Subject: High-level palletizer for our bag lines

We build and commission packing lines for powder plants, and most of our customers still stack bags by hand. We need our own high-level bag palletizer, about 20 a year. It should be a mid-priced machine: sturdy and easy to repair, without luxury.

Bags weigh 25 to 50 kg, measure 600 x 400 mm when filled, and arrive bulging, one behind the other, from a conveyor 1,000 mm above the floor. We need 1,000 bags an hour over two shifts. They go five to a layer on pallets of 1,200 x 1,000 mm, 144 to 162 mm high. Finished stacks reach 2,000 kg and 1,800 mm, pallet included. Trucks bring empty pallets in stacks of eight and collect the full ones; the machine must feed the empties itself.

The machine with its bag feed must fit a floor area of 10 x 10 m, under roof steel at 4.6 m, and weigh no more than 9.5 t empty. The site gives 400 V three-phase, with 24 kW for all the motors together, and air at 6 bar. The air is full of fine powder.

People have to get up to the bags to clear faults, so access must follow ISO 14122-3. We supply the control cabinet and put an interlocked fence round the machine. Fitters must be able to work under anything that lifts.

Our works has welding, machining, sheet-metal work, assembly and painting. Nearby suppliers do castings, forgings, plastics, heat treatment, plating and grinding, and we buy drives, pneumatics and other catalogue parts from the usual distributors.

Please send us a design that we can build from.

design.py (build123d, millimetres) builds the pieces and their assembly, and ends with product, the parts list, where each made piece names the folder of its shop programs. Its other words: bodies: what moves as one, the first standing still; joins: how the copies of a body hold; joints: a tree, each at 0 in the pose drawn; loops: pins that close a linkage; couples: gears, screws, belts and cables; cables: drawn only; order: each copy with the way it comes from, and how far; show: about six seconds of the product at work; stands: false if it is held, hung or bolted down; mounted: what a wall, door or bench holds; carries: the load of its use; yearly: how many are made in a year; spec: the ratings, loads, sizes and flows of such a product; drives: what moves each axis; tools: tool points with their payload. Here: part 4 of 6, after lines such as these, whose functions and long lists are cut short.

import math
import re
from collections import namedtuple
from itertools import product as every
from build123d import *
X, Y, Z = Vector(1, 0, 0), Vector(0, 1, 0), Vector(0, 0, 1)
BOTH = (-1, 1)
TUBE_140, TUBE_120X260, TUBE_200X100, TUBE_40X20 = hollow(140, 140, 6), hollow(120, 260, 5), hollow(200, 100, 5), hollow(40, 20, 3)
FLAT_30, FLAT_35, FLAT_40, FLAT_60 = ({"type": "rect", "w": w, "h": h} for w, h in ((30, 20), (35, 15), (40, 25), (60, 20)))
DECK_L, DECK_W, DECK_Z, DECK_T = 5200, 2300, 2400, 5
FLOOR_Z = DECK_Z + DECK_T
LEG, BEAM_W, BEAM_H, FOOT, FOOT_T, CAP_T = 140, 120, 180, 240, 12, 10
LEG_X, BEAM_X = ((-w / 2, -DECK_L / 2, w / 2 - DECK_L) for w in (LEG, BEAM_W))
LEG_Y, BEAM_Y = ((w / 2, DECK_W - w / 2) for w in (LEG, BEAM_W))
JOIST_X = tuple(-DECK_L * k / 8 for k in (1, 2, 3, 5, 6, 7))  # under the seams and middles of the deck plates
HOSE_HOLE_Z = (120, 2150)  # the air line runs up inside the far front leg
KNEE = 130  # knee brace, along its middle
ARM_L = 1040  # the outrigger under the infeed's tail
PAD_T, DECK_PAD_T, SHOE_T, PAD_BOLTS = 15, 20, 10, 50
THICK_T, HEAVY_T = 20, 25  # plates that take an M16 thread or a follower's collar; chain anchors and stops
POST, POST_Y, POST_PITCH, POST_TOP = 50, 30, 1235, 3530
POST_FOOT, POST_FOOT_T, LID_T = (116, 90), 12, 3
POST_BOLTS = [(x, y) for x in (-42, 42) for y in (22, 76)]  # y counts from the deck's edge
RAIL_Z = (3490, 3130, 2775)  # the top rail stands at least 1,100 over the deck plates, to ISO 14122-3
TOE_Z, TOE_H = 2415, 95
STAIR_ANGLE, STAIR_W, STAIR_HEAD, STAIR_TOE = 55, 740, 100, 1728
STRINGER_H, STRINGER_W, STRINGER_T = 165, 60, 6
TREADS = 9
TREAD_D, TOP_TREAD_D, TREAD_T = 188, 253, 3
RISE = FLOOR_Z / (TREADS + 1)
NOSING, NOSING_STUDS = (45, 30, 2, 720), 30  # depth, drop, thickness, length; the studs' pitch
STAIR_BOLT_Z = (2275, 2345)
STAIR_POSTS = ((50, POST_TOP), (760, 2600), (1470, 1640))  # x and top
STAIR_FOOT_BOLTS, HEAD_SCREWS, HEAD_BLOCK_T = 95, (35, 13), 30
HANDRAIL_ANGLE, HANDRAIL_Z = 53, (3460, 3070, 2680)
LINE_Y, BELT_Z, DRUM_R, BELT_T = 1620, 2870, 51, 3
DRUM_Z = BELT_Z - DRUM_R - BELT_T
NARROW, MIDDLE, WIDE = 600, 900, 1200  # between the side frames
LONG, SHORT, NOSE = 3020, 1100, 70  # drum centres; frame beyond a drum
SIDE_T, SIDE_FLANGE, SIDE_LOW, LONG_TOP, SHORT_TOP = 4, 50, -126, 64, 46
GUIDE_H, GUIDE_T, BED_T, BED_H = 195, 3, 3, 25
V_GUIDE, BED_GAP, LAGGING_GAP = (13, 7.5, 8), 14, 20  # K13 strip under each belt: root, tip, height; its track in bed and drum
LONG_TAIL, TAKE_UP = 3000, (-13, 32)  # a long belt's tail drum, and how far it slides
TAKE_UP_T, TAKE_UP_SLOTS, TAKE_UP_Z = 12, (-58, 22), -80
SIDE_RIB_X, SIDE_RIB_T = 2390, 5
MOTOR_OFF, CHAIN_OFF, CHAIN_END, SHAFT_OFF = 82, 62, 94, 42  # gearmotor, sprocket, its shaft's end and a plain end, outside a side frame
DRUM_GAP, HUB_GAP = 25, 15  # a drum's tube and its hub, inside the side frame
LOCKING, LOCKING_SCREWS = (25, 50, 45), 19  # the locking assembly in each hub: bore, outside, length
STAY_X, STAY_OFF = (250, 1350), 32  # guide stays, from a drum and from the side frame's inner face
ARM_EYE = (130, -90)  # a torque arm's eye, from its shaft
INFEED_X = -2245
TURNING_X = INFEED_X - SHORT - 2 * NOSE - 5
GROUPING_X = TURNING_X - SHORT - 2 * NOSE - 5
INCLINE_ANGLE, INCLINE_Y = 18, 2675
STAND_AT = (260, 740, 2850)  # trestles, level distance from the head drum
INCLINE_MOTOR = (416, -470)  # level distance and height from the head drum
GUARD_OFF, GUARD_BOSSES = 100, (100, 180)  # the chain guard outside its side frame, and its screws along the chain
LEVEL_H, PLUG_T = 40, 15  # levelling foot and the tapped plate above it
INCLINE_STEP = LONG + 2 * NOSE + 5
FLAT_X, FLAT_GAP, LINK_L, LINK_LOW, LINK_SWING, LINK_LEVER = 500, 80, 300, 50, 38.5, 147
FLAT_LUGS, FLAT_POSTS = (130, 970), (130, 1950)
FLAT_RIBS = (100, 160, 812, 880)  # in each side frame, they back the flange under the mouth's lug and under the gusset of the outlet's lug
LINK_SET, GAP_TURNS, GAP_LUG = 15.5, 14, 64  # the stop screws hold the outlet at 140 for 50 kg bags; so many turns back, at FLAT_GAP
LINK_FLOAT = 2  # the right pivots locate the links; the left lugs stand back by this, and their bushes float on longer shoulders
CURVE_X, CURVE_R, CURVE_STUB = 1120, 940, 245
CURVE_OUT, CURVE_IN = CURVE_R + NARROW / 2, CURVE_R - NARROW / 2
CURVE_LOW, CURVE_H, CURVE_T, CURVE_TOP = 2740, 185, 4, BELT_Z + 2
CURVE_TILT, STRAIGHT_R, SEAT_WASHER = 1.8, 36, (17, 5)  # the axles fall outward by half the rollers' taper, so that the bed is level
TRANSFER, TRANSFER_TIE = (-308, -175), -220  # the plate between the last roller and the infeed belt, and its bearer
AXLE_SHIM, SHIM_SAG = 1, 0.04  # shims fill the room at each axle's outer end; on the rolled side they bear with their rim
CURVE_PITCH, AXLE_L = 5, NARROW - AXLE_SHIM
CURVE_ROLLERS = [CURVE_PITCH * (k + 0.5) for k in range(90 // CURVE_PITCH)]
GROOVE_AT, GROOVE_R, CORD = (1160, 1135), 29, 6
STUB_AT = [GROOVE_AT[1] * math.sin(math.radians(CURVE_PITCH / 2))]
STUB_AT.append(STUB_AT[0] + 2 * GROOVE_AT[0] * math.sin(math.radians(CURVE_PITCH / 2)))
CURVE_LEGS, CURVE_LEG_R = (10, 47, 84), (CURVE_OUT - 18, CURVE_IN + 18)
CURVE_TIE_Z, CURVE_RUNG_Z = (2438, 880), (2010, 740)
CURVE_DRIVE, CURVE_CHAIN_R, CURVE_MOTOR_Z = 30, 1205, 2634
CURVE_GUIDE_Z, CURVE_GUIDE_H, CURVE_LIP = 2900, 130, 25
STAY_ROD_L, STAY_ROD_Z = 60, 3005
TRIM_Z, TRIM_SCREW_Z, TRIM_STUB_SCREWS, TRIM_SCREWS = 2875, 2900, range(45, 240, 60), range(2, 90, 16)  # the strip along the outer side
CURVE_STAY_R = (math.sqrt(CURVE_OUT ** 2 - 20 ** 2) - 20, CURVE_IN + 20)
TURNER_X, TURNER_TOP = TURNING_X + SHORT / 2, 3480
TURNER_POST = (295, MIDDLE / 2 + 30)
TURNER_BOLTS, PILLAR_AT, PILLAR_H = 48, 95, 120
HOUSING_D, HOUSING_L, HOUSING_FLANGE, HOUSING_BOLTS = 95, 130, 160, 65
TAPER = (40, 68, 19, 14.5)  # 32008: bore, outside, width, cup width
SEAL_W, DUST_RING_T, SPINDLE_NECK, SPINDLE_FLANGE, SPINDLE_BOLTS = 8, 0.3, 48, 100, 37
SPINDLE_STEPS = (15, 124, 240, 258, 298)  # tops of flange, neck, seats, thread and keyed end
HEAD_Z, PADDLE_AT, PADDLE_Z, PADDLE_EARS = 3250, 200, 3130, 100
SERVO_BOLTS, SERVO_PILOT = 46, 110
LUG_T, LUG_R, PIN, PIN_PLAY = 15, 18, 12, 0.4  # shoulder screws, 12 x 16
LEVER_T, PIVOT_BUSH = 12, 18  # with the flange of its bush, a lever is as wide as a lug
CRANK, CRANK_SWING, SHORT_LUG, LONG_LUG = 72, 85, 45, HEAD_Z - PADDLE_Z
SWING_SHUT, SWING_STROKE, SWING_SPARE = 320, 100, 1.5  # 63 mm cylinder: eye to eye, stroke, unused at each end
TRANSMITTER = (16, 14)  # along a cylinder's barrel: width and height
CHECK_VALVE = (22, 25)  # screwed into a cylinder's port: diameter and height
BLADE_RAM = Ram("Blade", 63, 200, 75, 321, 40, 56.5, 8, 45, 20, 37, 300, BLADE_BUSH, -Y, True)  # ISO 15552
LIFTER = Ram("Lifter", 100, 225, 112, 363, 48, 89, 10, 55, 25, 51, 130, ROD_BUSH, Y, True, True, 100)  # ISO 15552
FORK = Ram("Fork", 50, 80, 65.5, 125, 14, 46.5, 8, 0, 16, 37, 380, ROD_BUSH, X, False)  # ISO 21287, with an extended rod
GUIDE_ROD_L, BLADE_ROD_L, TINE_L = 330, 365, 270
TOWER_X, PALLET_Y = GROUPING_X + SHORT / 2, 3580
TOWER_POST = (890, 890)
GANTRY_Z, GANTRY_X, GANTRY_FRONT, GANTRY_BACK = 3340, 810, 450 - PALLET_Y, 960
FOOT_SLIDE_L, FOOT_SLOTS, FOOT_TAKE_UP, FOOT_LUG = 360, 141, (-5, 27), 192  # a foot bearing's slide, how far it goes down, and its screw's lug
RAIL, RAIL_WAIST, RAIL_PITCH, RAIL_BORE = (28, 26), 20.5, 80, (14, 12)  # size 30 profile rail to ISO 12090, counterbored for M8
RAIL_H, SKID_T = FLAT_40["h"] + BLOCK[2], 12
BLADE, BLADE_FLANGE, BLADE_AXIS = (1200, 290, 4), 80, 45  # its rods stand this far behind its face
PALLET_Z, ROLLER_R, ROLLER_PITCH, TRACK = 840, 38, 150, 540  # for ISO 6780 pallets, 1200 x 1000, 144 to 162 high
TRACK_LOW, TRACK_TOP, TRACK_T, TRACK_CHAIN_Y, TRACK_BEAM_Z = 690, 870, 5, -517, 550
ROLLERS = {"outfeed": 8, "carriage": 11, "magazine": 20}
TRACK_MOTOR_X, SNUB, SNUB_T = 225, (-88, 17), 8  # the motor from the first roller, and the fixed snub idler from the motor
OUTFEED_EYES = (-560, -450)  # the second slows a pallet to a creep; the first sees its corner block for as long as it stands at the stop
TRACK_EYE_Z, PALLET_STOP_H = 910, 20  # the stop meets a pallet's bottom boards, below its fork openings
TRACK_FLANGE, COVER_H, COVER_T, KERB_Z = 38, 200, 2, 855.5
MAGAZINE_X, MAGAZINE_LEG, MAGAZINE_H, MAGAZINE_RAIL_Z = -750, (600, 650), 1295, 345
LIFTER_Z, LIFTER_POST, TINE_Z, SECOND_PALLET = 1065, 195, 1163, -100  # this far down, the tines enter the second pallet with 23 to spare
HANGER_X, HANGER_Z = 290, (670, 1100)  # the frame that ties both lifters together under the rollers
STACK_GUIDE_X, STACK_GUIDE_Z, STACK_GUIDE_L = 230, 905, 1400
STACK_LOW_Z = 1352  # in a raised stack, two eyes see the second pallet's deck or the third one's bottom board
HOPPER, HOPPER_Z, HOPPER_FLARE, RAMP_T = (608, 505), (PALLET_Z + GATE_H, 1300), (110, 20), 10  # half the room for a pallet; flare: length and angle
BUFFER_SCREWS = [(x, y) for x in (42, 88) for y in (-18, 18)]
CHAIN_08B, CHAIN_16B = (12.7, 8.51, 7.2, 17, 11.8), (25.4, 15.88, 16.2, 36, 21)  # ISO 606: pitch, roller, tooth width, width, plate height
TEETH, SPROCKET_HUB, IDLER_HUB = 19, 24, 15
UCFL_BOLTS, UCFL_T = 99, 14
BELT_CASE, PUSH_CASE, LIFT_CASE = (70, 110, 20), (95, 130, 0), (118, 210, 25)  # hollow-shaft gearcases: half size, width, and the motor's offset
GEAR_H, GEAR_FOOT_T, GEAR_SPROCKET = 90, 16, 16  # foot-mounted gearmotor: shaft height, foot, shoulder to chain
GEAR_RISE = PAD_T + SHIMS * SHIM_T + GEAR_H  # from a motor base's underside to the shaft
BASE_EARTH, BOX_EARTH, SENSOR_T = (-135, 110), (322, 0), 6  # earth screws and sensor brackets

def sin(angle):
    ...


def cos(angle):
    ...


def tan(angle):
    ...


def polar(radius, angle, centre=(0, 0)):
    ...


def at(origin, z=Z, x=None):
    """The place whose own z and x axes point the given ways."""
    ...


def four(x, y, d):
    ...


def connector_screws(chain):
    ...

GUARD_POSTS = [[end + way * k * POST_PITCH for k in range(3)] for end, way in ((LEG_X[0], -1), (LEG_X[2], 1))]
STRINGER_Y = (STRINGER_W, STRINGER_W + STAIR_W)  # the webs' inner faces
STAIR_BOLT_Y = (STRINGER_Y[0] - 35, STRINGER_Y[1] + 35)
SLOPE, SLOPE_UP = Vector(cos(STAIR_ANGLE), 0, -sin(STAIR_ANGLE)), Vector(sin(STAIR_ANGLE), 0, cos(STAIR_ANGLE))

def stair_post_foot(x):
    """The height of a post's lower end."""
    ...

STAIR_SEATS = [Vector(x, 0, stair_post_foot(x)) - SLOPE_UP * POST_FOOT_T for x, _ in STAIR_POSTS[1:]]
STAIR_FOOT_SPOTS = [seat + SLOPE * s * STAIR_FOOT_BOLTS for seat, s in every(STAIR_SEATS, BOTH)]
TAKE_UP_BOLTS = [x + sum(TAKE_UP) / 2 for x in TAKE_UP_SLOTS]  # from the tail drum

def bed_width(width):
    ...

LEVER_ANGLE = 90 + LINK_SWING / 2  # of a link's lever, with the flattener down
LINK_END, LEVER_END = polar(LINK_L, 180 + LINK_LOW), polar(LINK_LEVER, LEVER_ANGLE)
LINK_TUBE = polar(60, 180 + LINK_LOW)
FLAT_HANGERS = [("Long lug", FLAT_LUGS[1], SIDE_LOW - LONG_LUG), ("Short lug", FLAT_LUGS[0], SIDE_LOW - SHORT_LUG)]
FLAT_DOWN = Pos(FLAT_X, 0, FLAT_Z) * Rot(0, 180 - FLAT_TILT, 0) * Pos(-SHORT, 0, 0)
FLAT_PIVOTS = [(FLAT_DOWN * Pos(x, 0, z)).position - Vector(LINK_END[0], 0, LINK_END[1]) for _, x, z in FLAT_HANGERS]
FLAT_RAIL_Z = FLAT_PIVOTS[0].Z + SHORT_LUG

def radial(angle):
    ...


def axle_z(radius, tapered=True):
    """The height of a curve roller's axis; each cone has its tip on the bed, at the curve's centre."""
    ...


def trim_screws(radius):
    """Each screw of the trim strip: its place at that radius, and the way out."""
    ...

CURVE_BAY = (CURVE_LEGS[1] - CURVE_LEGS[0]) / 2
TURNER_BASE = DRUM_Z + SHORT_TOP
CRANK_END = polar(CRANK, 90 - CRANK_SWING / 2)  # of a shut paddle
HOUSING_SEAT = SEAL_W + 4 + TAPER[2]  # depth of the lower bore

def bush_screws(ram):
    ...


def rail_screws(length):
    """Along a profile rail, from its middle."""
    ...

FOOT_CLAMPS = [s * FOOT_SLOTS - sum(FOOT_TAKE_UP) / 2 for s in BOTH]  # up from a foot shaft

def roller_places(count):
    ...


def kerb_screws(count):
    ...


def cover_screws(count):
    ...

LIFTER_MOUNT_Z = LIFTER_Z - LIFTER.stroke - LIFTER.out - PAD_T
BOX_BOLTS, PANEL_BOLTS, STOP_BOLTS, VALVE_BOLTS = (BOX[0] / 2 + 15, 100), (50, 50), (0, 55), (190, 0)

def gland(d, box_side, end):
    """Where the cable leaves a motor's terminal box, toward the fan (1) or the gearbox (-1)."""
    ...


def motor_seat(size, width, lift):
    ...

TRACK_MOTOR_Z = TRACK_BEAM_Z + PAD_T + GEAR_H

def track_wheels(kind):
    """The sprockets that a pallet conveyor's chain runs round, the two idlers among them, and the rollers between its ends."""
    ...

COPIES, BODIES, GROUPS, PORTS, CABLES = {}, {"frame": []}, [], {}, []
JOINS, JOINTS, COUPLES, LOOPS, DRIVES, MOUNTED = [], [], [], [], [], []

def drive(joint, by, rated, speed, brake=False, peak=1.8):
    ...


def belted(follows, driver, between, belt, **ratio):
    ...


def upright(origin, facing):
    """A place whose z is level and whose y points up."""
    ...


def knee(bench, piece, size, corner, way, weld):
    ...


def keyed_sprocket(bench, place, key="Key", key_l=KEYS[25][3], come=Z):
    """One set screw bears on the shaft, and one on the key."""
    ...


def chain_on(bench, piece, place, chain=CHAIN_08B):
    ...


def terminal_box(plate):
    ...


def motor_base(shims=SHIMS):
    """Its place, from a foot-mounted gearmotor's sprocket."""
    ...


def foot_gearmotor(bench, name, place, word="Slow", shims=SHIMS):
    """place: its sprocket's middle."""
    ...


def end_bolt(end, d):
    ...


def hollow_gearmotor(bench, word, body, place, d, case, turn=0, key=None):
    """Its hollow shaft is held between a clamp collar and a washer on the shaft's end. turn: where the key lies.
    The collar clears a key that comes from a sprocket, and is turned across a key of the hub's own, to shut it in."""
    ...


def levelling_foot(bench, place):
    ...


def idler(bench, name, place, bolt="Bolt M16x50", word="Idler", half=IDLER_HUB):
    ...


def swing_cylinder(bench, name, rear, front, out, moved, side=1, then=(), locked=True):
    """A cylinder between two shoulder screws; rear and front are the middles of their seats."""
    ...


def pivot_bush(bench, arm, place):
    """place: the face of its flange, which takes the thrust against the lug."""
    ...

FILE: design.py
def guided_ram(bench, name, size, place, out_by=0, load=None, joint=None):
    """A cylinder between two guide rods, on a mount at that place; load welds what it moves onto the yoke; joint: the slide that it shares with another."""
    ram, joint, bush = bench.within(place), joint or name, size.bush
    guide, length, yoke = {"Fork": ("Tine", TINE_L, "Fork yoke"), "Blade": ("Blade guide rod", BLADE_ROD_L, "Blade yoke")}.get(size.word, ("Guide rod", GUIDE_ROD_L, "Yoke"))
    first = joint not in BODIES
    halves = ram.unit(f"{size.word} barrel", f"{size.word} rod", joint, Pos(), Z * -(70 + out_by), Pos(0, 0, out_by))
    if first:
        ram.joint(joint, "slide", (0, 0, 0), Z, [-out_by, size.stroke - out_by])
        drive(joint, halves, round((1 if joint == name else 2) * 0.9 * 0.6 * math.pi / 4 * size.bore ** 2, -1), size.speed, brake=size.locked, peak=1.11)
    for z in (-size.cap / 2, size.cap / 2 - size.body):
        ram.port(name, at(size.ports * (size.side / 2 + CHECK_VALVE[1] * size.locked) + Z * z, size.ports))
    ram.port(f"{name} switches", at((-size.side / 2 - (TRANSMITTER[1] if size.measured else 3), 0, size.cap + 15 - size.body), -X), 25)
    ram.several({8: "Screw M8x30", 10: "Screw M10x30"}[size.screw], four(size.bolts / 2, size.bolts / 2, PAD_T), Z)
    ram.several(bush.piece, [(s * size.guides, 0, PAD_T) for s in BOTH], Z, come=Z * (bush.length + 16))
    ram.several({5: "Screw M5x16", 8: "Screw M8x25"}[bush.screw], [(*spot, PAD_T + bush.thick) for spot in bush_screws(size)], Z)
    slide = ram.within(Pos(0, 0, size.out + out_by), joint)
    slide.several(guide, [(s * size.guides, 0, -length) for s in BOTH], Z, come=Z * length)
    head = slide.aside(name) if load else slide
    plate = head.put(yoke, Pos())
    if load:
        load(head.within(Pos(0, 0, PAD_T)), plate)
        slide.fit(head, Z)
    if size is BLADE_RAM:
        slide.several("Bolt M16x45", [(s * size.guides, 0, PAD_T + BLADE[2]) for s in BOTH], Z)
        slide.put("Screw M10x35", Pos(0, 0, PAD_T + BLADE[2]))
    else:
        slide.several("Sunk screw", [(k * size.guides, 0, PAD_T) for k in (-1, 0, 1)], Z)


def connector(bench, chain, place, come=-Z):
    """The block that a chain's ends are pinned to, screwed under an anchor; place: the anchor's underside, z along the chain, y out of its jaw."""
    piece, screw, thick = ("Lift connector", "Screw M8x40", HEAVY_T) if chain == CHAIN_16B else ("Small connector", "Screw M6x25", PAD_T)
    seat = bench.within(place)
    name = seat.put(piece, Pos(), come)
    seat.several(screw, [(x, y, thick) for x, y, _ in connector_screws(chain)], Z)
    return name


def sensor_in(bench, piece, place, name, then=(), thick=SENSOR_T):
    """place: the bracket's."""
    bench.put(piece, place, [Plane(place).z_dir * -40, *then])
    bench.put("Sensor nut", place * Pos(0, 0, thick), Plane(place).z_dir * 25)
    bench.port(name, place * at((0, 0, -45), -Z), 28)


def stop_station(bench, place, name):
    """place: the bracket's."""
    bench.unit("Stop station", "Stop button", "frame", place * Pos(0, 0, 8))
    bench.within(place).several("Screw M6x12", [(0, s * STOP_BOLTS[1], 13) for s in BOTH], Z)
    bench.port(name, place * at((0, -40, 35), -Y))


def rail_on(seat, piece, length, come=None):
    """seat: the middle of its seat's top."""
    seat.put(piece, Pos(), come)
    seat.several("Screw M8x30", [(x, 0, RAIL[1] - RAIL_BORE[1]) for x in rail_screws(length)], Z)


def end_stop(seat):
    """A buffer beyond a rail's end; it faces -x."""
    stop = seat.aside("end stop")
    stop.put("Buffer bracket", upright((0, 0, RAIL_H + SKID_T / 2), X), Z, [stop.put("Buffer foot", Pos())])
    stop.put("Buffer", at((0, 0, RAIL_H + SKID_T / 2), -X))
    seat.fit(stop, Z * 120)
    seat.several("Screw M6x25", [(*spot, FOOT_T) for spot in BUFFER_SCREWS], Z, come=Z * 30)


# name: place of the head drum, width, and legs along it
LEVEL_BELTS = {
    "infeed belt": (Pos(INFEED_X, LINE_Y, DRUM_Z), NARROW, (225, 1555, 2845)),
    "turning belt": (Pos(TURNING_X, LINE_Y, DRUM_Z), MIDDLE, (225, SHORT - 225)),
    "grouping belt": (Pos(GROUPING_X, LINE_Y + (MIDDLE - WIDE) / 2, DRUM_Z), WIDE, (225, SHORT - 225)),
}
TOWER = Pos(TOWER_X, PALLET_Y, 0)
GANTRY_POSTS = [(s * GANTRY_X, GANTRY_FRONT + 80) for s in BOTH]
DECK_BOX, VALVES = upright((-1300, 2100, FLOOR_Z + 170), Y), upright((-1950, 2100, FLOOR_Z + 170), Y)


def platform(site):
    deck, middle, low = site.aside("platform"), DECK_Z - BEAM_H / 2, DECK_Z - BEAM_H
    front = deck.put("Front beam", at((LEG - DECK_L, BEAM_Y[0], middle), X, Y))
    cross = [deck.put("Cross beam", at((BEAM_X[1], BEAM_W, middle), Y, -X), Z, [front])]
    joists = [deck.put("Joist", at((x, BEAM_W, DECK_Z - 80), Y, -X), Z, [front]) for x in JOIST_X]
    beams = [front, deck.put("Rear beam", at((LEG - DECK_L, BEAM_Y[1], middle), X, Y), Y, cross + joists)]
    legs = {}
    for (i, x), (j, y) in every(enumerate(LEG_X), enumerate(LEG_Y)):
        piece = {(0, 0): "Stair leg", (2, 0): "Cable leg"}.get((i, j), "Middle leg" if i == 1 else "Corner leg")
        legs[i, j] = deck.put(piece, Pos(x, y, FOOT_T), -Z, [beams[j]])
        foot = ("Rear foot plate", Pos(x, y)) if j else ("End foot plate", Pos(x, y)) if i == 2 else ("Foot plate", Pos(x - 40, y + 40))
        MOUNTED.append(deck.put(*foot, -Z, [legs[i, j]]))
        if i != 1:
            deck.put("Leg cap", Pos(x, y, DECK_Z - CAP_T), Z, [legs[i, j]])
    cross.insert(0, deck.put("Stair beam", at((BEAM_X[0], LEG, middle), Y, -X), Z, [legs[0, 0], legs[0, 1]]))
    cross.append(deck.put("End beam", at((BEAM_X[2], LEG, middle), Y, -X), Z, [legs[2, 0], legs[2, 1]]))
    for (i, j), leg in legs.items():
        for way, beam in [(-X, beams[j])] * (i < 2) + [(X, beams[j])] * (i > 0) + [(-Y if j else Y, cross[i])]:
            under = Vector(LEG_X[i], BEAM_Y[j], low) if way.X else Vector(BEAM_X[i], LEG_Y[j], low)
            knee(deck, "Knee brace", KNEE, under + way * LEG / 2, way, [leg, beam])
    reach = (NARROW + SIDE_FLANGE) / 2
    arms = {s: deck.put("Outrigger arm", at((0, LINE_Y + s * reach, FLOOR_Z - 60), X, Y * s), X, [cross[0]]) for s in BOTH}
    deck.put("Outrigger end", at((ARM_L - 40, LINE_Y - reach, FLOOR_Z - 60), Y, X), X, arms.values())
    deck.put("Outrigger tray", Pos(ARM_L / 2 - 40, LINE_Y, FLOOR_Z - 30), Z, arms.values())
    bearers = list(zip(JOIST_X + BEAM_X, joists + cross))
    plates = [deck.put("Deck plate", at((x, DECK_W / 2 + 40, DECK_Z), Z, Y), Z, [name for spot, name in bearers if abs(spot - x) <= DECK_L / 8]) for x in (-DECK_L * (k + 0.5) / 4 for k in range(4))]
    for place, width, along in LEVEL_BELTS.values():
        for x, s in every(along, BOTH):
            spot = place.position + Vector(x, s * (width + SIDE_FLANGE) / 2)
            deck.put("Deck pad", Pos(spot.X, spot.Y, FLOOR_Z), Z, [arms[s] if spot.X > 0 else plates[int(-4 * spot.X / DECK_L)]])
    for x, y in GANTRY_POSTS:
        deck.put("Gantry pad", TOWER * Pos(x, y, FLOOR_Z), Z, [plates[int(-4 * (TOWER_X + x) / DECK_L)]])
    deck.put("Box plate", DECK_BOX, Z, plates[:2])
    deck.put("Valve plate", VALVES, Z, [plates[1]])
    site.fit(deck, Z)
    for s, z in zip((1, -1), HOSE_HOLE_Z):
        JOINS.append([site.put("Grommet", at((LEG_X[2] + s * LEG / 2, LEG_Y[0], z), X * s)), legs[2, 0], "snap"])
    terminal_box(site.within(DECK_BOX))
    site.put("Valve manifold", VALVES * Pos(0, 0, 8))
    site.within(VALVES).several("Screw M6x12", [(s * VALVE_BOLTS[0], 0, 13) for s in BOTH], Z)


def guards_and_stair(site):
    for places in GUARD_POSTS:
        panel, rails = site.aside("guard panel"), []
        board = panel.put("Toe board", upright((places[1], POST_Y - POST / 2, TOE_Z + TOE_H / 2), -Y))
        for x in sorted(places):
            post = panel.put("Guard post", Pos(x, POST_Y, DECK_Z + POST_FOOT_T), Y, [board, *rails])
            panel.put("Guard foot", Pos(x, 0, DECK_Z), -Z, [post])
            panel.put("Post lid", Pos(x, POST_Y, POST_TOP - LID_T), Z, [post])
            if x < max(places):
                rails = [panel.put("Knee rail" if k else "Top rail", at((x + POST / 2, POST_Y, z), X), X, [post]) for k, z in enumerate(RAIL_Z)]
        site.fit(panel, Z)
        site.several("Bolt M10x25", [(post + x, y, DECK_Z + POST_FOOT_T) for post, (x, y) in every(places, POST_BOLTS)], Z, come=[Z * 60, Y * 100])
    stair = site.aside("stair")
    front = stair.put("Front stringer", upright((0, STRINGER_Y[0], 0), -Y))
    levels = [FLOOR_Z - (k + 1) * RISE - NOSING[2] for k in range(TREADS)]
    noses = [Pos(STAIR_HEAD + (DECK_Z - z) / tan(STAIR_ANGLE), STRINGER_Y[0], z) for z in levels]
    treads = [stair.put("Tread" if k else "Top tread", nose * Pos(0, 0, -TREAD_T), Y, [front]) for k, nose in enumerate(noses)]
    stringers = [front, stair.put("Rear stringer", upright((0, STRINGER_Y[1] + STRINGER_T, 0), -Y), Y, treads)]
    for side, y in zip(stringers, (STRINGER_Y[0] - POST_Y, STRINGER_Y[1] + POST_Y)):
        rail, rails, head = stair.aside("handrail"), [], Pos(STAIR_POSTS[0][0], y, DECK_Z)
        stair.put("Head block", head * (Pos(0, 0, -HEAD_BLOCK_T) if side == front else Rot(180, 0, 0)), Z, [side])
        for k, (word, (x, top)) in enumerate(zip(("Upper", "Middle", "Lower"), STAIR_POSTS)):
            post = rail.put(f"{word} stair post", Pos(x, y, stair_post_foot(x)), X, rails)
            rail.put("Post lid", Pos(x, y, top - LID_T), Z, [post])
            if k:
                rail.put("Stair post foot", at(STAIR_SEATS[k - 1] + Y * y, SLOPE_UP, SLOPE), -SLOPE_UP, [post])
            else:
                rail.put("Upper post foot", head, -Z, [post])
            if word != "Lower":
                drop = (x + POST / 2 - STAIR_POSTS[0][0]) * tan(HANDRAIL_ANGLE)
                slant = Rot(0, 90 + HANDRAIL_ANGLE, 0)
                rails = [rail.put("Stair rail" if k else "Handrail", Pos(x + POST / 2, y, z - drop) * slant, X, [post]) for k, z in enumerate(HANDRAIL_Z)]
        stair.fit(rail, Z)
        stair.within(head).several("Screw M8x25", four(*HEAD_SCREWS, POST_FOOT_T), Z, come=[Z * 40, Y * 100])
        spots = [spot + Y * y for spot in STAIR_FOOT_SPOTS]
        stair.several("Bolt M10x30", [p - SLOPE_UP * STRINGER_T for p in spots], -SLOPE_UP)
        stair.several("Nut M10", [p + SLOPE_UP * POST_FOOT_T for p in spots], SLOPE_UP, come=[SLOPE_UP * 14, Y * 100])
    for nose, step in zip(noses, treads):
        JOINS.append([stair.put("Stair nosing", nose * Pos(0, STAIR_W / 2)), step, "glue"])  # bonded with polyurethane after painting
    site.fit(stair, X)
    site.several("Bolt M10x25", [(STRINGER_T, y, z) for y, z in every(STAIR_BOLT_Y, STAIR_BOLT_Z)], X)
    stool = site.aside("stool", Pos(-2210, 570, FLOOR_Z))
    seat = stool.put("Stool seat", Pos(0, 0, 420))
    legs = [stool.put("Stool leg", Rot(0, 0, 90 * k) * Pos(140, 140, 0), -Z, [seat]) for k in range(4)]
    for k in range(4):
        stool.put("Stool rail", Rot(0, 0, 90 * k) * at((140, -120, 365), Y), -Z, [legs[k - 1], legs[k]])
    site.fit(stool, Z)
    JOINS.extend([leg, "Deck plate-2", "rests"] for leg in legs)

def belt_conveyor(unit, name, word, width, centres, belt, bed, weld_on, guides=False, chain_driven=False):
    """Frame, two drums, belt and drive; weld_on adds the legs or lugs to the frame. Gives the head drum's sprocket, if any."""
    frame, half, long = unit.aside(f"{name} frame"), width / 2, centres == LONG
    tail = LONG_TAIL if long else centres
    beds = [at((tail / 2, s * (BED_GAP + bed_width(width)) / 2, DRUM_R), -Z, X) for s in BOTH]
    sheet = frame.put(bed, beds[0])
    spots = (200, 750, 1300, 1720, 2270, 2820) if long else (200, SHORT - 200)
    ties = [frame.put(f"{word} tie", at((x, -half, DRUM_R - BED_H - 25), Y), -Z, [sheet]) for x in spots]
    frame.put(bed, beds[1], Z, ties)
    sides = {}
    for s in BOTH:
        if long:
            halves = zip(("Left", "Right")[::-s], ("side", "tail"), (0, LONG), (ties[:3], ties[3:]))
            sides[s] = [frame.put(f"{hand} {end} frame", upright((x, s * half, 0), Y * s), Y * s, near) for hand, end, x, near in halves]
            frame.put("Splice plate", upright((LONG / 2, s * (half + SIDE_T), (LONG_TOP + SIDE_LOW) / 2), Y * s), Y * s, sides[s])
        else:
            sides[s] = [frame.put("Short side frame", upright((SHORT * (s > 0), s * half, 0), Y * s), Y * s, ties)] * 2
        frame.put("Tension lug", at((tail - 112, s * (half + SIDE_T), 0), X, -Z * s), Y * s, sides[s][1:])
    if not chain_driven:
        frame.put("Torque stud", at((ARM_EYE[0], -half - SIDE_T, ARM_EYE[1]), -Y), -Y, sides[-1][:1])
    weld_on(frame, lambda x, s: sides[s][x > centres / 2])
    unit.fit(frame, Z)
    drums = []
    ends = ((0, f"{name} head" if chain_driven else name, f"{'Incline' if chain_driven else word} head shaft", 0),
            (tail, f"{name} tail", f"{'Long' if long else word} tail shaft", half + SHAFT_OFF + TAKE_UP_T * long))
    for x, body, piece, start in ends:
        drum = unit.aside("drum", Pos(x, 0, 0), unit.joint(body, "hinge", (x, 0, 0), -Y))
        core = drum.aside("drum core")
        shell = core.put(f"{word} drum", at((0, DRUM_GAP - half, 0), Y))
        seats = [upright((0, s * (half - HUB_GAP - LOCKING[2]), 0), Y * s) for s in BOTH]
        hubs = [core.put("Drum hub", seat, weld=[shell]) for seat in seats]
        drum.fit(core, Z)
        cones = [drum.put("Locking assembly", seat) for seat in seats]
        shaft = drum.put(piece, upright((0, start, 0), -Y), Y * -(width + 100))
        JOINS.extend([cone, other, "clamp"] for cone, hub in zip(cones, hubs) for other in (hub, shaft))
        sleeves = [drum.put(f"{word} lagging", upright((0, 0, 0), Y * s), Y * s * width) for s in BOTH]
        JOINS.extend([sleeve, shell, "glue"] for sleeve in sleeves)
        drums.append((body, sleeves[0]))
        unit.fit(drum, Z)
        for s in BOTH:
            wall, bolts = unit.within(upright((x, s * (half + SIDE_T), 0), Y * s)), [(k * UCFL_BOLTS / 2, 0) for k in BOTH]
            sliding = long and x == tail
            if sliding:
                unit.put("Tail slide", upright((x, s * (half + SIDE_T + TAKE_UP_T / 2) + TAKE_UP_T / 2, 0), -Y), Y * s)
                wall.several("Nut M12", [(-s * u, TAKE_UP_Z, -SIDE_T) for u in TAKE_UP_BOLTS], -Z, come=Y * -100)
                wall.several("Bolt M12x30", [(-s * u, TAKE_UP_Z, TAKE_UP_T) for u in TAKE_UP_BOLTS], Z)
                wall = wall.within(Pos(0, 0, TAKE_UP_T))
            wall.unit("Flange bearing", "Flange bearing ring", body, Pos(), Z, Pos(0, 0, 16) * Rot(0, 0, 90))
            if not sliding:
                wall.several("Nut M12", [(*spot, -SIDE_T) for spot in bolts], -Z, come=Y * 100)
            wall.several("Bolt M12x25" if sliding else "Bolt M12x35", [(*spot, UCFL_T) for spot in bolts], Z, Y)
            wall.within(body=body).put("Grub screw", at((0, 18.5, 31.3), Y))
    screw = 90 if long else 60
    for s in BOTH:  # tension screws with lock nuts
        unit.put("Nut M10", at((tail - 100, s * (half + SIDE_T + 11), 0), X), Y * s)
        unit.put(f"Bolt M10x{screw}", at((tail - 65 - screw, s * (half + SIDE_T + 11), 0), -X))
    belted(drums[1][0], drums[0][0], [drums[1][1], drums[0][1]], unit.wind(belt, Pos()))
    for s in BOTH * guides:
        for piece, x, spots in (("Side guide", LONG / 4 + 25, STAY_X), ("Rear mouth guide" if s > 0 else "Front mouth guide", 3 * LONG / 4 - 25, [LONG - x for x in STAY_X])):
            guide, y = unit.aside("side guide"), s * (half + STAY_OFF)
            strip = guide.put(piece, upright((x, y - s * (20 + GUIDE_T), LONG_TOP), Y * s))
            for spot in spots:
                guide.put("Stay plug", Pos(spot, y, LONG_TOP), -Z, [guide.put("Guide stay", Pos(spot, y, LONG_TOP + PLUG_T), Y * s, [strip])])
            unit.fit(guide, Z)
            unit.several("Bolt M10x16", [(spot, y, LONG_TOP - SIDE_T) for spot in spots], -Z, come=[Z * -20, Y * s * 35])
    if chain_driven:
        return keyed_sprocket(unit.within(body=drums[0][0]), upright((0, -half - CHAIN_OFF, 0), -Y))
    gear = upright((0, -half - MOTOR_OFF, 0), -Y)
    drive(name, hollow_gearmotor(unit, "Belt", name, gear, 25, BELT_CASE, key="Belt key"), 42, 950)
    unit.port(name, gear * motor_seat(*BELT_CASE) * gland(156, 90, 1), 110)
    unit.put("Bolt M12x35", gear * Pos(*ARM_EYE, 12))


def level_belt(site, name, word, belt, bed):
    place, width, along = LEVEL_BELTS[name]
    unit, foot = site.aside(name, place), FLOOR_Z + DECK_PAD_T - DRUM_Z
    legs = [(x, s * (width + SIDE_FLANGE) / 2, s) for x, s in every(along, BOTH)]
    # one eye sees a bag come under the turner, the other counts it onto the grouping belt
    eyes = [upright((x, s * (width / 2 + 34), SHORT_TOP + 60), -Y * s) for x, s in ((SHORT - 100, -1), (100, 1)) if width == MIDDLE]

    def weld_on(frame, side):
        for x, y, s in legs:
            frame.put("Conveyor foot", Pos(x, y, foot), -Z, [frame.put("Conveyor leg", Pos(x, y, foot + SHOE_T), -Z, [side(x, s)])])
        for eye, s in zip(eyes, BOTH):
            frame.put("Sensor bracket", eye, Z, [side(0, s)])
        if width == WIDE:
            frame.put("Row stop", upright((-NOSE, 0, 0), -X), -X, [side(0, s) for s in BOTH])
        for s in BOTH * (width == NARROW):
            frame.put("Side rib", upright((SIDE_RIB_X - s * SIDE_RIB_T / 2, s * (width / 2 + SIDE_T), 0), X * s), Y * s, [side(SIDE_RIB_X, s)])

    belt_conveyor(unit, name, word, width, LONG if width == NARROW else SHORT, belt, bed, weld_on, guides=width == NARROW)
    for eye in eyes:
        sensor_in(unit, "Photo eye", eye, "bag eyes")
    site.fit(unit, Z)
    site.within(place).several("Bolt M12x25", [(x + k * PAD_BOLTS, y, foot + SHOE_T) for (x, y, _), k in every(legs, BOTH)], Z)


def level_belts(site):
    level_belt(site, "grouping belt", "Grouping", "Grouping belt", "Grouping bed")
    level_belt(site, "turning belt", "Turning", "Turning belt", "Turning bed")
    level_belt(site, "infeed belt", "Narrow", "Long belt", "Long bed")


FLAT_EDGE = NARROW / 2 + SIDE_FLANGE
LINK_SEAT = {-1: -Y * FLAT_EDGE, 1: Y * (FLAT_EDGE - LINK_FLOAT)}  # the pivot lugs' outer faces
LINK_SCREW = {-1: "Shoulder screw", 1: "Long shoulder screw"}
FLAT_HEEL = FLAT_PIVOTS[0] + Vector(LEVER_END[0] - SWING_SHUT - SWING_SPARE, 0, LEVER_END[1])
GAP_LUGS = {s: Vector(FLAT_PIVOTS[0].X - GAP_LUG, s * FLAT_EDGE, FLAT_RAIL_Z + 20) for s in BOTH}
FEED_STOP = upright((FLAT_POSTS[1], FLAT_EDGE, 350), Y)


def flattener_portal(frame, side):
    """Gives the lugs of the two stop screws."""
    rails, lugs = {}, {}
    for s in BOTH:
        posts = [frame.put("Flattener post", Pos(x, s * (FLAT_EDGE - 20), LONG_TOP), Z, [side(x, s)]) for x in FLAT_POSTS]
        rail = rails[s] = frame.put("Flattener rail", at((FLAT_POSTS[0] - 20, s * (FLAT_EDGE - 20), FLAT_RAIL_Z + 20), X), Z, posts)
        for pivot in FLAT_PIVOTS:
            frame.put("Short lug", upright(pivot + LINK_SEAT[s], -Y * s) * Rot(0, 0, 180), Y * s, [rail])
        frame.put("Long lug", upright(FLAT_HEEL + Y * s * FLAT_EDGE, Y * s), Y * s, [rail])
        lugs[s] = frame.put("Tension lug", at(GAP_LUGS[s], X, -Z * s), Y * s, [rail])
    frame.put("Stop bracket", FEED_STOP, Y, posts[1:])
    for x in FLAT_POSTS:
        frame.put("Flattener tie", at((x, 40 - FLAT_EDGE, FLAT_RAIL_Z + 20), Y), Z, rails.values())
    return lugs


def flattener(unit, lugs):
    """A short belt, bed downward, that hangs over the lower incline on a parallelogram. It rests on two stop screws, which set the gap;
    a thicker bag swings it up against its weight and a steady 0 to 2 bar, which a relieving regulator keeps on the rod sides. Full pressure lifts it clear;
    without air it sinks onto the screws through the flow controls."""
    backed_off = {f"{word} gap screw": -360 * GAP_TURNS for word in ("right", "left")}
    links = [unit.joint("flattener gap", "hinge", FLAT_PIVOTS[0], Y, [-LINK_SET, LINK_SWING - LINK_SET], after=backed_off), unit.joint("trailing links", "hinge", FLAT_PIVOTS[1], Y)]
    link, crank = (Vector(x, 0, z).rotate(Axis.Y, LINK_SET) for x, z in (LINK_END, LEVER_END))
    pins = [pivot + link for pivot in FLAT_PIVOTS]
    top = unit.aside("flattener", Pos(link - (LINK_END[0], 0, LINK_END[1])) * FLAT_DOWN, unit.within(body=links[0]).joint("flattener", "hinge", pins[0], Y))
    LOOPS.append({"between": [links[1], "flattener"], "at": unit.point(pins[1]), "axis": unit.way(Y)})
    for body, piece, pivot in zip(links, ("Lifting link", "Trailing link"), FLAT_PIVOTS):
        pair, outside = unit.aside("link pair", Pos(pivot) * Rot(0, LINK_SET, 0), body), FLAT_EDGE + PIN_PLAY + LUG_T
        tube = pair.put("Link tube", at((LINK_TUBE[0], LEVER_T - outside, LINK_TUBE[1]), Y))
        arms = {s: pair.put(piece, upright((0, s * (outside - LEVER_T / 2) + LEVER_T / 2, 0), -Y), Y * s, [tube]) for s in BOTH}
        for s, (x, z) in every(BOTH, ((0, 0), LINK_END)):
            pivot_bush(pair, arms[s], at((x, s * (outside - LUG_T), z), Y * s))
        unit.fit(pair, [Z * -140, X * -30, Y * -900])
        for s in BOTH:
            unit.put(LINK_SCREW[s], at(pivot + LINK_SEAT[s], Y * s))

    def weld_on(frame, side):
        for x, s in every(FLAT_RIBS, BOTH):
            frame.put("Flattener rib", upright((x - s * SIDE_RIB_T / 2, s * (NARROW / 2 + SIDE_T), 0), X * s), Y * s, [side(x, s)])
        for (piece, x, z), s in every(FLAT_HANGERS, BOTH):
            hanger = frame.put(piece, upright(Vector(x, 0, z) + LINK_SEAT[s], -Y * s) * Rot(0, 0, 180), -Z, [side(x, s)])
            if piece == "Long lug":  # its gusset is the same plate as that of the rear lift anchors
                frame.put("Anchor rib", upright(Vector(x - LUG_R, LUG_T * (s < 0), SIDE_LOW) + LINK_SEAT[s], -Y) * Rot(0, 0, 180), -Z, [side(x, s), hanger])

    belt_conveyor(top, "flattener belt", "Narrow", NARROW, SHORT, "Flattener belt", "Flattener bed", weld_on)
    unit.fit(top, [Z * -60, Y * -900])
    for pin, s in every(pins, BOTH):
        unit.within(body="flattener").put(LINK_SCREW[s], at(pin + LINK_SEAT[s], Y * s))
    lean = LEVER_ANGLE - LINK_SET
    reach = GAP_LUG + (SHORT_LUG + 25) / tan(lean) - LUG_R / sin(lean)  # from a stop screw's lug to the lever's edge
    for s, word in zip(BOTH, ("right", "left")):
        seat, screw = GAP_LUGS[s] + Y * s * 11, unit.within(body=f"{word} gap screw")
        nut = screw.put("Nut M10", at(seat, -X), Y * s)
        screw.put("Bolt M10x90", at(seat + X * (reach - 90), -X))
        unit.joint(screw.body, "screw", seat, X, [-360 * math.ceil(reach / 1.5 + 1), 0], pitch=1.5, holds_by=[nut, lugs[s]], comes_out=True)
        face = Y * s * (FLAT_EDGE + LUG_T)
        cylinder = swing_cylinder(unit, f"{word} flattener", FLAT_HEEL + face, FLAT_PIVOTS[0] + crank + face + Y * s * PIN_PLAY, Y * s, links[0], locked=False)
    drive(links[0], cylinder, 465, 20, peak=1.11)


def inclines(site):
    for section, name in enumerate(("upper incline", "lower incline")):
        tilt = Rot(0, INCLINE_ANGLE, 0)
        unit = site.aside(name, at((CURVE_X + CURVE_R, INCLINE_Y, DRUM_Z), Z, Y) * tilt * Pos(section * INCLINE_STEP, 0, 0))
        level, floor, reach = unit.within(tilt.inverse()), -unit.base.position.Z, (NARROW + SIDE_FLANGE) / 2
        wheel = upright((INCLINE_MOTOR[0], -NARROW / 2 - CHAIN_OFF, INCLINE_MOTOR[1]), -Y)
        guard = at((0, -NARROW / 2 - GUARD_OFF, 0), -Y, (INCLINE_MOTOR[0], 0, INCLINE_MOTOR[1]))
        gap_lugs = {}

        def weld_on(frame, side):
            stand, legs, bearers = frame.within(tilt.inverse()), {}, []
            heights = (300, 1320)[:2 - section]
            for k, x in enumerate(STAND_AT):
                for s in BOTH:
                    legs[k, s] = stand.put(f"Trestle leg {'abcdef'[3 * section + k]}", Pos(x, s * reach, floor + LEVEL_H + PLUG_T), -Z, [side(x, s)])
                    stand.put("Leg plug", Pos(x, s * reach, floor + LEVEL_H), -Z, [legs[k, s]])
                if k < 2:
                    bearers.append(stand.put("Narrow tie", at((x, -NARROW / 2, INCLINE_MOTOR[1] - GEAR_RISE - 25), Y), -Z, [legs[k, s] for s in BOTH]))
                for z in reversed(heights):
                    stand.put("Narrow tie", at((x, -NARROW / 2, floor + z), Y), -Z, [legs[k, s] for s in BOTH])
            for z, s in every(heights, BOTH):
                stand.put("Trestle tie", at((STAND_AT[0] + 25, s * reach, floor + z), X), Y * s, [legs[0, s], legs[1, s]])
            stand.put("Motor shelf", wheel * motor_base(), [Y * 100, X * -1200], bearers)
            if section:
                gap_lugs.update(flattener_portal(frame, side))
                for x in GUARD_BOSSES:
                    stand.put("Guard boss", guard * Pos(x, 0, SIDE_T - GUARD_OFF), -Y, [side(x, -1)])

        head = belt_conveyor(unit, name, "Narrow", NARROW, LONG, "Long belt", "Long bed", weld_on, guides=not section, chain_driven=True)
        pinion = foot_gearmotor(level, name, wheel)
        belted(f"{name} head", name, [head, pinion], chain_on(level, "Incline chain", upright((0, -NARROW / 2 - CHAIN_OFF, 0), -Y)))
        if section:
            flattener(unit, gap_lugs)
            stop_station(unit, FEED_STOP, "feed stop")
            level.put("Chain guard", guard)
            level.within(guard).several("Screw M6x12", [(x, 0, COVER_T) for x in GUARD_BOSSES], Z)
        for x, s in every(STAND_AT, BOTH):
            levelling_foot(level, Pos(x, s * reach, floor))
        site.fit(unit, X)


def curve(site):
    unit = site.aside("curve", Pos(CURVE_X, LINE_Y + CURVE_R, 0))
    frame, legs = unit.aside("curve frame"), {}
    wheel = upright(radial(CURVE_DRIVE) * CURVE_CHAIN_R * cos(CURVE_PITCH / 2) + Z * CURVE_MOTOR_Z, radial(CURVE_DRIVE))
    stand = lambda r, a, z: at(radial(a) * r + Z * z, Z, radial(a))
    outer, inner = CURVE_LEG_R
    side, caps = frame.put("Outer curve side", Pos(0, 0, CURVE_LOW)), []
    for a in CURVE_LEGS:
        cap = frame.put("Leg plug", stand(outer, a, CURVE_LOW - PLUG_T), -Z, [side])
        legs[outer, a] = frame.put("Curve leg", stand(outer, a, LEVEL_H + PLUG_T), -Z, [cap])
        rungs = [frame.put("Curve rung", upright(radial(a) * (inner + 25) + Z * z, radial(a)), -Z, [legs[outer, a]]) for z in CURVE_RUNG_Z]
        legs[inner, a] = frame.put("Curve leg", stand(inner, a, LEVEL_H + PLUG_T), -radial(a), rungs)
        caps.append(frame.put("Leg plug", stand(inner, a, CURVE_LOW - PLUG_T), Z, [legs[inner, a]]))
    sides, under = [side, frame.put("Inner curve side", Pos(0, 0, CURVE_LOW), Z, caps)], (CURVE_TOP + BELT_Z) / 2 - BED_T
    frame.put("Transfer plate", Pos(0, -CURVE_R, under), Z, [frame.put("Narrow tie", at((TRANSFER_TIE, -CURVE_OUT, under - 25), Y), -X, sides)])
    for (r, a), leg in legs.items():
        frame.put("Leg plug", stand(r, a, LEVEL_H), -Z, [leg])
    ties = []
    for (r, word), (a, b), z in every(zip(CURVE_LEG_R, ("Outer", "Inner")), zip(CURVE_LEGS, CURVE_LEGS[1:]), CURVE_TIE_Z):
        out, run = radial(a + CURVE_BAY), radial(a + CURVE_BAY + 90)
        ties.append(frame.put(f"{word} curve tie", at(radial(a) * r + run * 25 / cos(CURVE_BAY) + Z * z, run, out), -Z, [legs[r, a], legs[r, b]]))
    risers = [frame.put("Motor riser", wheel * Pos(s * 40, -GEAR_RISE - 25, -GEAR_SPROCKET - 165), radial(CURVE_DRIVE), ties[:1]) for s in BOTH]
    frame.put("Motor base", wheel * motor_base(), Z, risers)
    unit.fit(frame, Z)
    for r, a in legs:
        levelling_foot(unit, stand(r, a, 0) * Rot(0, 0, 180 * (r == outer)))
    pinion = foot_gearmotor(unit, "curve", wheel, "Curve")
    end_bolt(unit.within(wheel * Pos(0, 0, SPROCKET_HUB), "curve"), 25)
    spots = [(-X * x, 0) for x in reversed(STUB_AT)] + [(X * 0, a) for a in CURVE_ROLLERS]
    rollers, axes = [], []
    for k, (shift, a) in enumerate(spots):
        word = "Straight" if not a else "Driven" if abs(a - CURVE_DRIVE) < CURVE_PITCH else "Tapered"
        level, tilt = at(shift, radial(a), Z), Rot(0, -CURVE_TILT * (a > 0), 0)
        seat, axis = unit.within(level), Pos(axle_z(CURVE_IN, a > 0), 0, CURVE_IN) * tilt
        axes.append(Plane(level * axis))
        body = seat.within(axis).joint(f"curve roller {k + 1}", "hinge", (0, 0, 0), Z)
        rollers.append((body, seat.unit(f"{word} axle", f"{word} roller", body, axis, X if k else [Y * -20, X * 100])[1]))
        seat.put("Axle shim", Pos(axle_z(CURVE_OUT - AXLE_SHIM / 2, a > 0), 0, CURVE_OUT - AXLE_SHIM - SHIM_SAG * (a > 0)), X)
        for s, face in zip(BOTH, (CURVE_IN - CURVE_T - 0.05, CURVE_OUT + CURVE_T)):
            head, outward = face + s * SEAT_WASHER[1] * (a > 0), Rot(0, 90 - 90 * s, 0)
            if a:
                seat.put("Spherical washer", Pos(axle_z(head), 0, face) * outward)
            seat.put("Screw M8x20", Pos(axle_z(head, a > 0), 0, head) * tilt * outward)
    chain = chain_on(unit, "Curve chain", wheel)
    for k, pair in enumerate(zip(rollers, rollers[1:])):
        a = max(k - 1, 0) * CURVE_PITCH
        if a == CURVE_DRIVE:
            for body, roller in pair:
                belted(body, "curve", [roller, pinion], chain)
            continue
        first, second = (axis.offset(GROOVE_AT[k % 2] - CURVE_IN) for axis in axes[k:k + 2])
        run = second.origin - first.origin
        place = at(first.origin + run / 2, run.cross(first.z_dir + second.z_dir).cross(run), run)
        led, leader = pair if a < CURVE_DRIVE else pair[::-1]
        belted(led[0], leader[0], [led[1], leader[1]], unit.wind(("Outer round belt", "Inner round belt")[k % 2], place))
    unit.put("Curve trim", Pos(0, 0, TRIM_Z))
    for spot, way in trim_screws(CURVE_OUT + CURVE_T + COVER_T):
        unit.put("Button screw", at(spot, way))
    for word, r, s in zip(("Outer", "Inner"), CURVE_STAY_R, (1, -1)):
        guide = unit.aside("curve guide")
        strip = guide.put(f"{word} curve guide", Pos(0, 0, CURVE_GUIDE_Z))
        stays = [guide.put("Curve guide stay", at(radial(a) * r + Z * (CURVE_GUIDE_Z - 10), Z, radial(a) * s), Z, [strip]) for a in CURVE_LEGS]
        if s > 0:
            guide.put("Curve guide lip", Pos(0, 0, CURVE_GUIDE_Z + CURVE_GUIDE_H), Z, [strip, *stays])
            for a, stay in zip(CURVE_LEGS, stays):
                guide.put("Stay rod", upright(radial(a) * (r + 20) + Z * STAY_ROD_Z, radial(a)), weld=[stay])
        unit.fit(guide, Z)
        for a in CURVE_LEGS:
            unit.put("Screw M8x20", at(radial(a) * (CURVE_R + s * (NARROW / 2 + CURVE_T + COVER_T * (s > 0) + 0.02)) + Z * (CURVE_GUIDE_Z + 10), radial(a) * s))
    site.fit(unit, Z)


def turner(site):
    unit = site.aside("turner", Pos(TURNER_X, LINE_Y, 0))
    frame, (px, py), top = unit.aside("turner frame"), TURNER_POST, TURNER_TOP - LID_T
    table = frame.put("Turner table", Pos(0, 0, top))
    bridge = [frame.put("Turner rail", at((30 - px, s * 115, top - 30), X), -Z, [table]) for s in BOTH]
    beams = {s: frame.put("Turner beam", at((s * px, 30 - py, top - 30), Y), X * s, bridge) for s in BOTH}
    for j in BOTH:
        posts = {i: frame.put("Turner post", Pos(i * px, j * py, TURNER_BASE + SHOE_T), Y * j, [beams[i]]) for i in BOTH}
        rail = frame.put("Turner rail", at((30 - px, j * py, top - 30), X), Z, posts.values())
        for i, post in posts.items():
            frame.put("Turner foot", Pos(i * px, j * py, TURNER_BASE), -Z, [post])
            frame.put("Tube lid", Pos(i * px, j * py, top), Z, [post])
            frame.put("Servo pillar", Pos(i * PILLAR_AT, j * PILLAR_AT, top + PAD_T), Z, [table])
            for way, beam in ((-X * i, rail), (-Y * j, beams[i])):
                knee(frame, "Turner knee", 60, Vector(i * px, j * py, top - 60) + way * 30, way, [post, beam])
    unit.fit(frame, Z)
    rim = top + PAD_T + 15
    mouth, root = rim - HOUSING_L, HEAD_Z + PAD_T
    spin = unit.within(body=unit.joint("turner", "hinge", (0, 0, HEAD_Z), Z, [-90, 270]))
    housing = unit.put("Spindle housing", Pos(0, 0, mouth))
    unit.several("Screw M10x30", [(*polar(HOUSING_BOLTS, 90 * k), rim) for k in range(4)], Z)
    shaft = unit.aside("spindle")  # the lower cone is pressed on at the bench, by its own ring; the cups and the upper cone slide into place
    spindle = shaft.within(body="turner").put("Spindle", Pos(0, 0, root))
    seal = shaft.put("Spindle seal", Pos(0, 0, mouth), Z * 200)
    _, cone = shaft.unit("Taper cup", "Taper cone", "turner", at((0, 0, mouth + HOUSING_SEAT), -Z), Z * 200)
    unit.fit(shaft, Z * -200)
    JOINS.extend([[cone, spindle, "press"], [seal, housing, "press"]])
    unit.unit("Taper cup", "Taper cone", "turner", Pos(0, 0, rim - TAPER[2]), Z * 90)
    spin.put("Dust ring", Pos(0, 0, rim))
    spin.put("Spindle nut", Pos(0, 0, rim + DUST_RING_T))
    spin.put("Key", Pos(0, 0, root + SPINDLE_STEPS[-1] - 20), X)
    coupling = spin.put("Coupling", Pos(0, 0, root + SPINDLE_STEPS[3]))
    stack = unit.aside("servo", Pos(0, 0, top + PAD_T + PILLAR_H))
    stack.put("Servo plate", Pos())
    servo = stack.unit("Servo", "Servo output", "turner", at((0, 0, PAD_T), -Z, X), Z)
    stack.port("turner", at((100, 0, PAD_T + 290), X))
    stack.port("turner encoder", at((80, 0, PAD_T + 425), X), 100)
    stack.several("Screw M8x30", four(SERVO_BOLTS, SERVO_BOLTS, 0), -Z)
    unit.fit(stack, Z)
    unit.several("Screw M10x30", four(PILLAR_AT, PILLAR_AT, top + 2 * PAD_T + PILLAR_H), Z)
    JOINS.extend([[coupling, spindle, "clamp"], [coupling, servo[1], "clamp"]])
    drive("turner", servo, 115, 720, True, peak=2)
    head = spin.aside("turner head")
    plate = head.put("Turner head", Pos(0, 0, HEAD_Z))
    inside, seat = PADDLE_EARS - LUG_T / 2, PADDLE_EARS + LUG_T / 2 + PIN_PLAY
    eye = Vector(inside, PADDLE_AT + CRANK_END[0], PADDLE_Z + CRANK_END[1])
    heel = Vector(inside, eye.Y - SWING_SHUT - SWING_STROKE + SWING_SPARE, HEAD_Z - SHORT_LUG)
    for turn in (0, 180):
        half = head.within(Rot(0, 0, turn))
        half.put("Short lug", at(heel, X, -Y), -Z, [plate])
        for s in BOTH:
            half.put("Long lug", at((s * seat, PADDLE_AT, PADDLE_Z), X * s, -Y * s), -Z, [plate])
    spin.fit(head, -Z)
    spin.several("Screw M10x30", [(*polar(SPINDLE_BOLTS, 45 + 90 * k), HEAD_Z) for k in range(4)], -Z)
    for turn, name in ((0, "rear paddle"), (180, "front paddle")):
        half = spin.within(Rot(0, 0, turn))
        paddle = half.aside("paddle", Pos(0, PADDLE_AT, PADDLE_Z), half.joint(name, "hinge", (0, PADDLE_AT, PADDLE_Z), X, [0, CRANK_SWING]))
        face = paddle.put("Paddle", upright((0, -LUG_R - 4, 0), Y))
        arms = [paddle.put(piece, upright((x, 0, 0), X), Y, [face]) for piece, x in (("Paddle arm", -inside - LEVER_T), ("Paddle crank", inside))]
        for s, arm in zip(BOTH, arms):
            pivot_bush(paddle, arm, at((s * (inside + LUG_T), 0, 0), -X * s))
        half.fit(paddle, -Z)
        for s in BOTH:
            half.put("Shoulder screw", at((s * seat, PADDLE_AT, PADDLE_Z), -X * s))
        drive(name, swing_cylinder(half, name, heel, eye, -X, name, side=-1, then=[Y * -700]), 85, 280, peak=1.11)
    site.fit(unit, Z)
    for i, j in every(BOTH, BOTH):
        spots = [(TURNER_X + i * px + k * TURNER_BOLTS, LINE_Y + j * py) for k in BOTH]
        site.several("Bolt M10x25", [(*p, TURNER_BASE + SHOE_T) for p in spots], Z, come=[Z * 150, Y * j * 42])
        site.several("Nut M10", [(*p, TURNER_BASE - SIDE_T) for p in spots], -Z, come=[Z * -20, X * -i * px, Y * j * 42])


def pallet_track(unit, kind, weld_on, eyes=()):
    """A roller conveyor; weld_on adds what it stands on, and gives the bearer of the motor's base."""
    name, word, places = f"{kind} track", kind.capitalize(), roller_places(ROLLERS[kind])
    frame, front = unit.aside(f"{name} frame"), upright((0, -TRACK, TRACK_LOW), -Y)
    bosses = cover_screws(ROLLERS[kind]) if kind != "outfeed" else []
    wheel = upright((places[0] + TRACK_MOTOR_X, TRACK_CHAIN_Y, TRACK_MOTOR_Z), -Y)
    legs, bearer = weld_on(frame, places[-1] - ROLLER_PITCH / 2)
    frame.put("Motor base", wheel * motor_base(0), Z, [bearer])
    sides = {s: frame.put(f"{word} side", upright((0, s * TRACK, TRACK_LOW), Y * s), Z, legs[s]) for s in BOTH}
    frame.put("Snub plate", at((places[0] + TRACK_MOTOR_X, -TRACK, TRACK_MOTOR_Z), Y, Z), Y, [sides[-1]])
    eyes = [upright((x, -TRACK - TRACK_T - SENSOR_T, TRACK_EYE_Z), Y) for x in eyes]
    for eye in eyes:
        frame.put("Sensor bracket", eye, -Y, [sides[-1]])
    for spot in bosses:
        frame.put("Cover boss", front * Pos(*spot, TRACK_T), -Y, [sides[-1]])
    if kind == "outfeed":
        frame.put("Pallet stop", at((places[0] - 100, -TRACK - 20, PALLET_Z + PALLET_STOP_H - 30), Y), -X, sides.values())
    unit.fit(frame, Z)
    idlers = {}
    for body, (x, z) in zip((f"{name} snub", f"{name} jockey"), track_wheels(kind)[1]):
        idlers[body] = idler(unit, body, upright((x, TRACK_CHAIN_Y, z), Y), "Bolt M16x60")
        unit.put("Nut M16", at((x, -TRACK, z), -Y), Y * -30)
    pinion, rollers = foot_gearmotor(unit, name, wheel, shims=0), []
    for k, x in enumerate(places):
        body = unit.joint(f"{name} roller {k + 1}", "hinge", (x, 0, PALLET_Z - ROLLER_R), -Y)
        rollers.append((body, unit.unit("Pallet axle", "Pallet roller", body, at((x, -TRACK, PALLET_Z - ROLLER_R), Y), X)[1]))
    for s in BOTH:
        unit.several("Bolt M10x25", [(x, s * (TRACK + TRACK_T), PALLET_Z - ROLLER_R) for x in places], Y * s)
    chain = chain_on(unit, f"{word} chain", upright((0, TRACK_CHAIN_Y, 0), -Y))
    for body, roller in rollers:
        belted(body, name, [roller, pinion], chain)
    for body, sprocket_copy in idlers.items():
        belted(body, name, [sprocket_copy, pinion], chain, crossed=True)
    for s in BOTH:
        unit.put(f"{word} kerb", at((places[0] - 50, s * (TRACK - FLAT_35["w"] / 2), KERB_Z), X, -Y * s), Z)
        unit.several("Screw M6x16", [(x, s * (TRACK + TRACK_T), KERB_Z) for x in kerb_screws(ROLLERS[kind])], Y * s)
    if bosses:
        unit.put(f"{word} cover", front * Pos(0, 0, TRACK_FLANGE))
        unit.within(front).several("Screw M6x12", [(*spot, TRACK_FLANGE + COVER_T) for spot in bosses], Z)
    for eye in eyes:
        sensor_in(unit, "Photo eye", eye, f"{kind} eyes")


def floor_tracks(site):
    def weld_on(frame, reach):
        legs, ties = {s: [] for s in BOTH}, []
        for x in (-reach, reach, *[reach / 3] * (reach > 1000)):
            ties.append(frame.put("Track tie", at((x, 10 - TRACK, TRACK_BEAM_Z - 30), Y), Z))
            for s in BOTH:
                leg = frame.put("Track leg", Pos(x, s * (TRACK + 20), SHOE_T), Y * s, ties[-1:])
                legs[s].append(frame.put("Tube lid", Pos(x, s * (TRACK + 20), TRACK_LOW - LID_T), Z, [leg]))
                MOUNTED.append(frame.put("Conveyor foot", Pos(x, s * (TRACK + 20), 0), -Z, [leg]))
        return legs, ties[0]

    for kind, s, eyes in (("outfeed", -1, OUTFEED_EYES), ("magazine", 1, (-1400, -890, -225))):
        unit = site.aside(f"{kind} track", TOWER * Pos(s * (TOWER_POST[0] + 125 + ROLLERS[kind] * ROLLER_PITCH / 2), 0, 0))
        pallet_track(unit, kind, weld_on, eyes)
        site.fit(unit, X * s)

def magazine(site):
    """The tines hold the stack up, set it down on the rollers, and lift it again by its second pallet; the lowest one then runs out."""
    unit = site.within(Pos(MAGAZINE_X, PALLET_Y, 0))
    frame, (lx, ly), legs, ties = unit.aside("magazine frame"), MAGAZINE_LEG, [], []
    for turn in (0, 180):
        half = frame.within(Rot(0, 0, turn))
        rail = half.put("Magazine rail", at((40 - lx, ly, MAGAZINE_RAIL_Z), X, Y), Z)
        for s in BOTH:
            legs.append(half.put("Magazine leg", Pos(s * lx, ly, SHOE_T), X * s, [rail] + (ties if turn and s < 0 else [])))
            MOUNTED.append(half.put("Magazine foot", Pos(s * lx, ly + 35, 0), -Z, legs[-1:]))
            half.put("Magazine lid", Pos(s * lx, ly, MAGAZINE_H - LID_T), Z, legs[-1:])
        if not turn:
            ties.append(half.put("Magazine tie", at((lx, 40 - ly, MAGAZINE_RAIL_Z), Y, X), Z, legs[-1:]))
        for s in BOTH:
            half.put("Leg plug", Pos(s * LIFTER_POST, ly, LIFTER_MOUNT_Z - PLUG_T), Z, [half.put("Lifter post", Pos(s * LIFTER_POST, ly, MAGAZINE_RAIL_Z + 60), Z, [rail])])
    back = -HOPPER[1] - TUBE_200X100["h"]
    bearer = frame.put("Guide bearer", at((40 - lx, back - 40, MAGAZINE_H - LID_T - 40), X, Y), Z * 100, legs[2:])
    eyes, stop = [upright((s * STACK_GUIDE_X, back - 60, STACK_LOW_Z), Y) for s in BOTH], upright((-lx, ly + 40, MAGAZINE_H - 100), Y)
    for s, eye, rear, front in zip(BOTH, eyes, legs[:2], legs[:1:-1]):
        guide = Pos(s * STACK_GUIDE_X, back + TUBE_200X100["h"] / 2, STACK_GUIDE_Z)
        frame.put("Stack guide lid", guide * Pos(0, 0, STACK_GUIDE_L), Z, [frame.put("Stack guide", guide, Y, [bearer])])
        frame.put("Sensor bracket", eye, Z, [bearer])
        frame.put("Hopper ramp", upright((s * (lx - 40 - RAMP_T / 2) - RAMP_T / 2, 0, 0), X), -X * s, [rear])
        frame.put("Hopper wall", upright((s * HOPPER[0], 0, 0), X * s), X * s, [rear, front])
    frame.put("Stop bracket", stop, Y, legs[:1])
    unit.fit(frame, X * 1400)
    stop_station(unit, stop, "magazine stop")
    for eye in eyes:
        unit.put("Sensor nut", eye * Pos(0, 0, SENSOR_T), Z)
        unit.put("Photo eye", eye, -Y)
        unit.port("stack low", eye * at((0, 0, -45), -Z), 60)
    for turn, word in ((0, "rear"), (180, "front")):
        side, mount = unit.within(Rot(0, 0, turn) * Pos(0, ly, 0)), upright((0, 25, TINE_Z - LIFTER_Z), Y)

        def fork_frame(head, yoke):
            plate = head.put("Fork mount", mount, Y, [yoke])
            for s in BOTH:
                foot = Pos(s * HANGER_X, 0, HANGER_Z[0] - LIFTER_Z)
                head.put("Leg plug", foot, -Z, [head.put("Lifter hanger", foot * Pos(0, 0, PLUG_T), -Y, [plate])])

        half = side.aside("lifter unit")
        half.put("Lifter mount", Pos(0, 0, LIFTER_MOUNT_Z))
        guided_ram(half, f"{word} lifter", LIFTER, Pos(0, 0, LIFTER_MOUNT_Z), LIFTER.stroke, fork_frame, "lifter")
        guided_ram(half.within(Pos(0, 0, LIFTER_Z), "lifter"), f"{word} fork", FORK, mount)
        side.fit(half, [Z * 5, Y * 500])
        side.several("Bolt M12x30", [(s * LIFTER_POST, 0, LIFTER_MOUNT_Z + PAD_T) for s in BOTH], Z)
    for s in BOTH:
        ties = unit.within(Pos(s * HANGER_X, 0, HANGER_Z[0]), "lifter")
        ties.put("Lifter tie", at((0, -ly - 25, -FLAT_60["h"] / 2), Y), [Z * -5, Y * 1500])
        ties.several("Bolt M12x35", [(0, j * ly, -FLAT_60["h"]) for j in BOTH], -Z)


def foot_slide(base):
    """base: the face that it slides on; x points up."""
    base.put("Foot slide", Pos())
    base.several("Bolt M16x35", [(x, 0, THICK_T) for x in FOOT_CLAMPS], Z)
    base.put("Nut M10", at((FOOT_LUG + 12, 0, 11), X))
    base.put("Bolt M10x60", at((FOOT_SLIDE_L / 2 + 60, 0, 11), X))
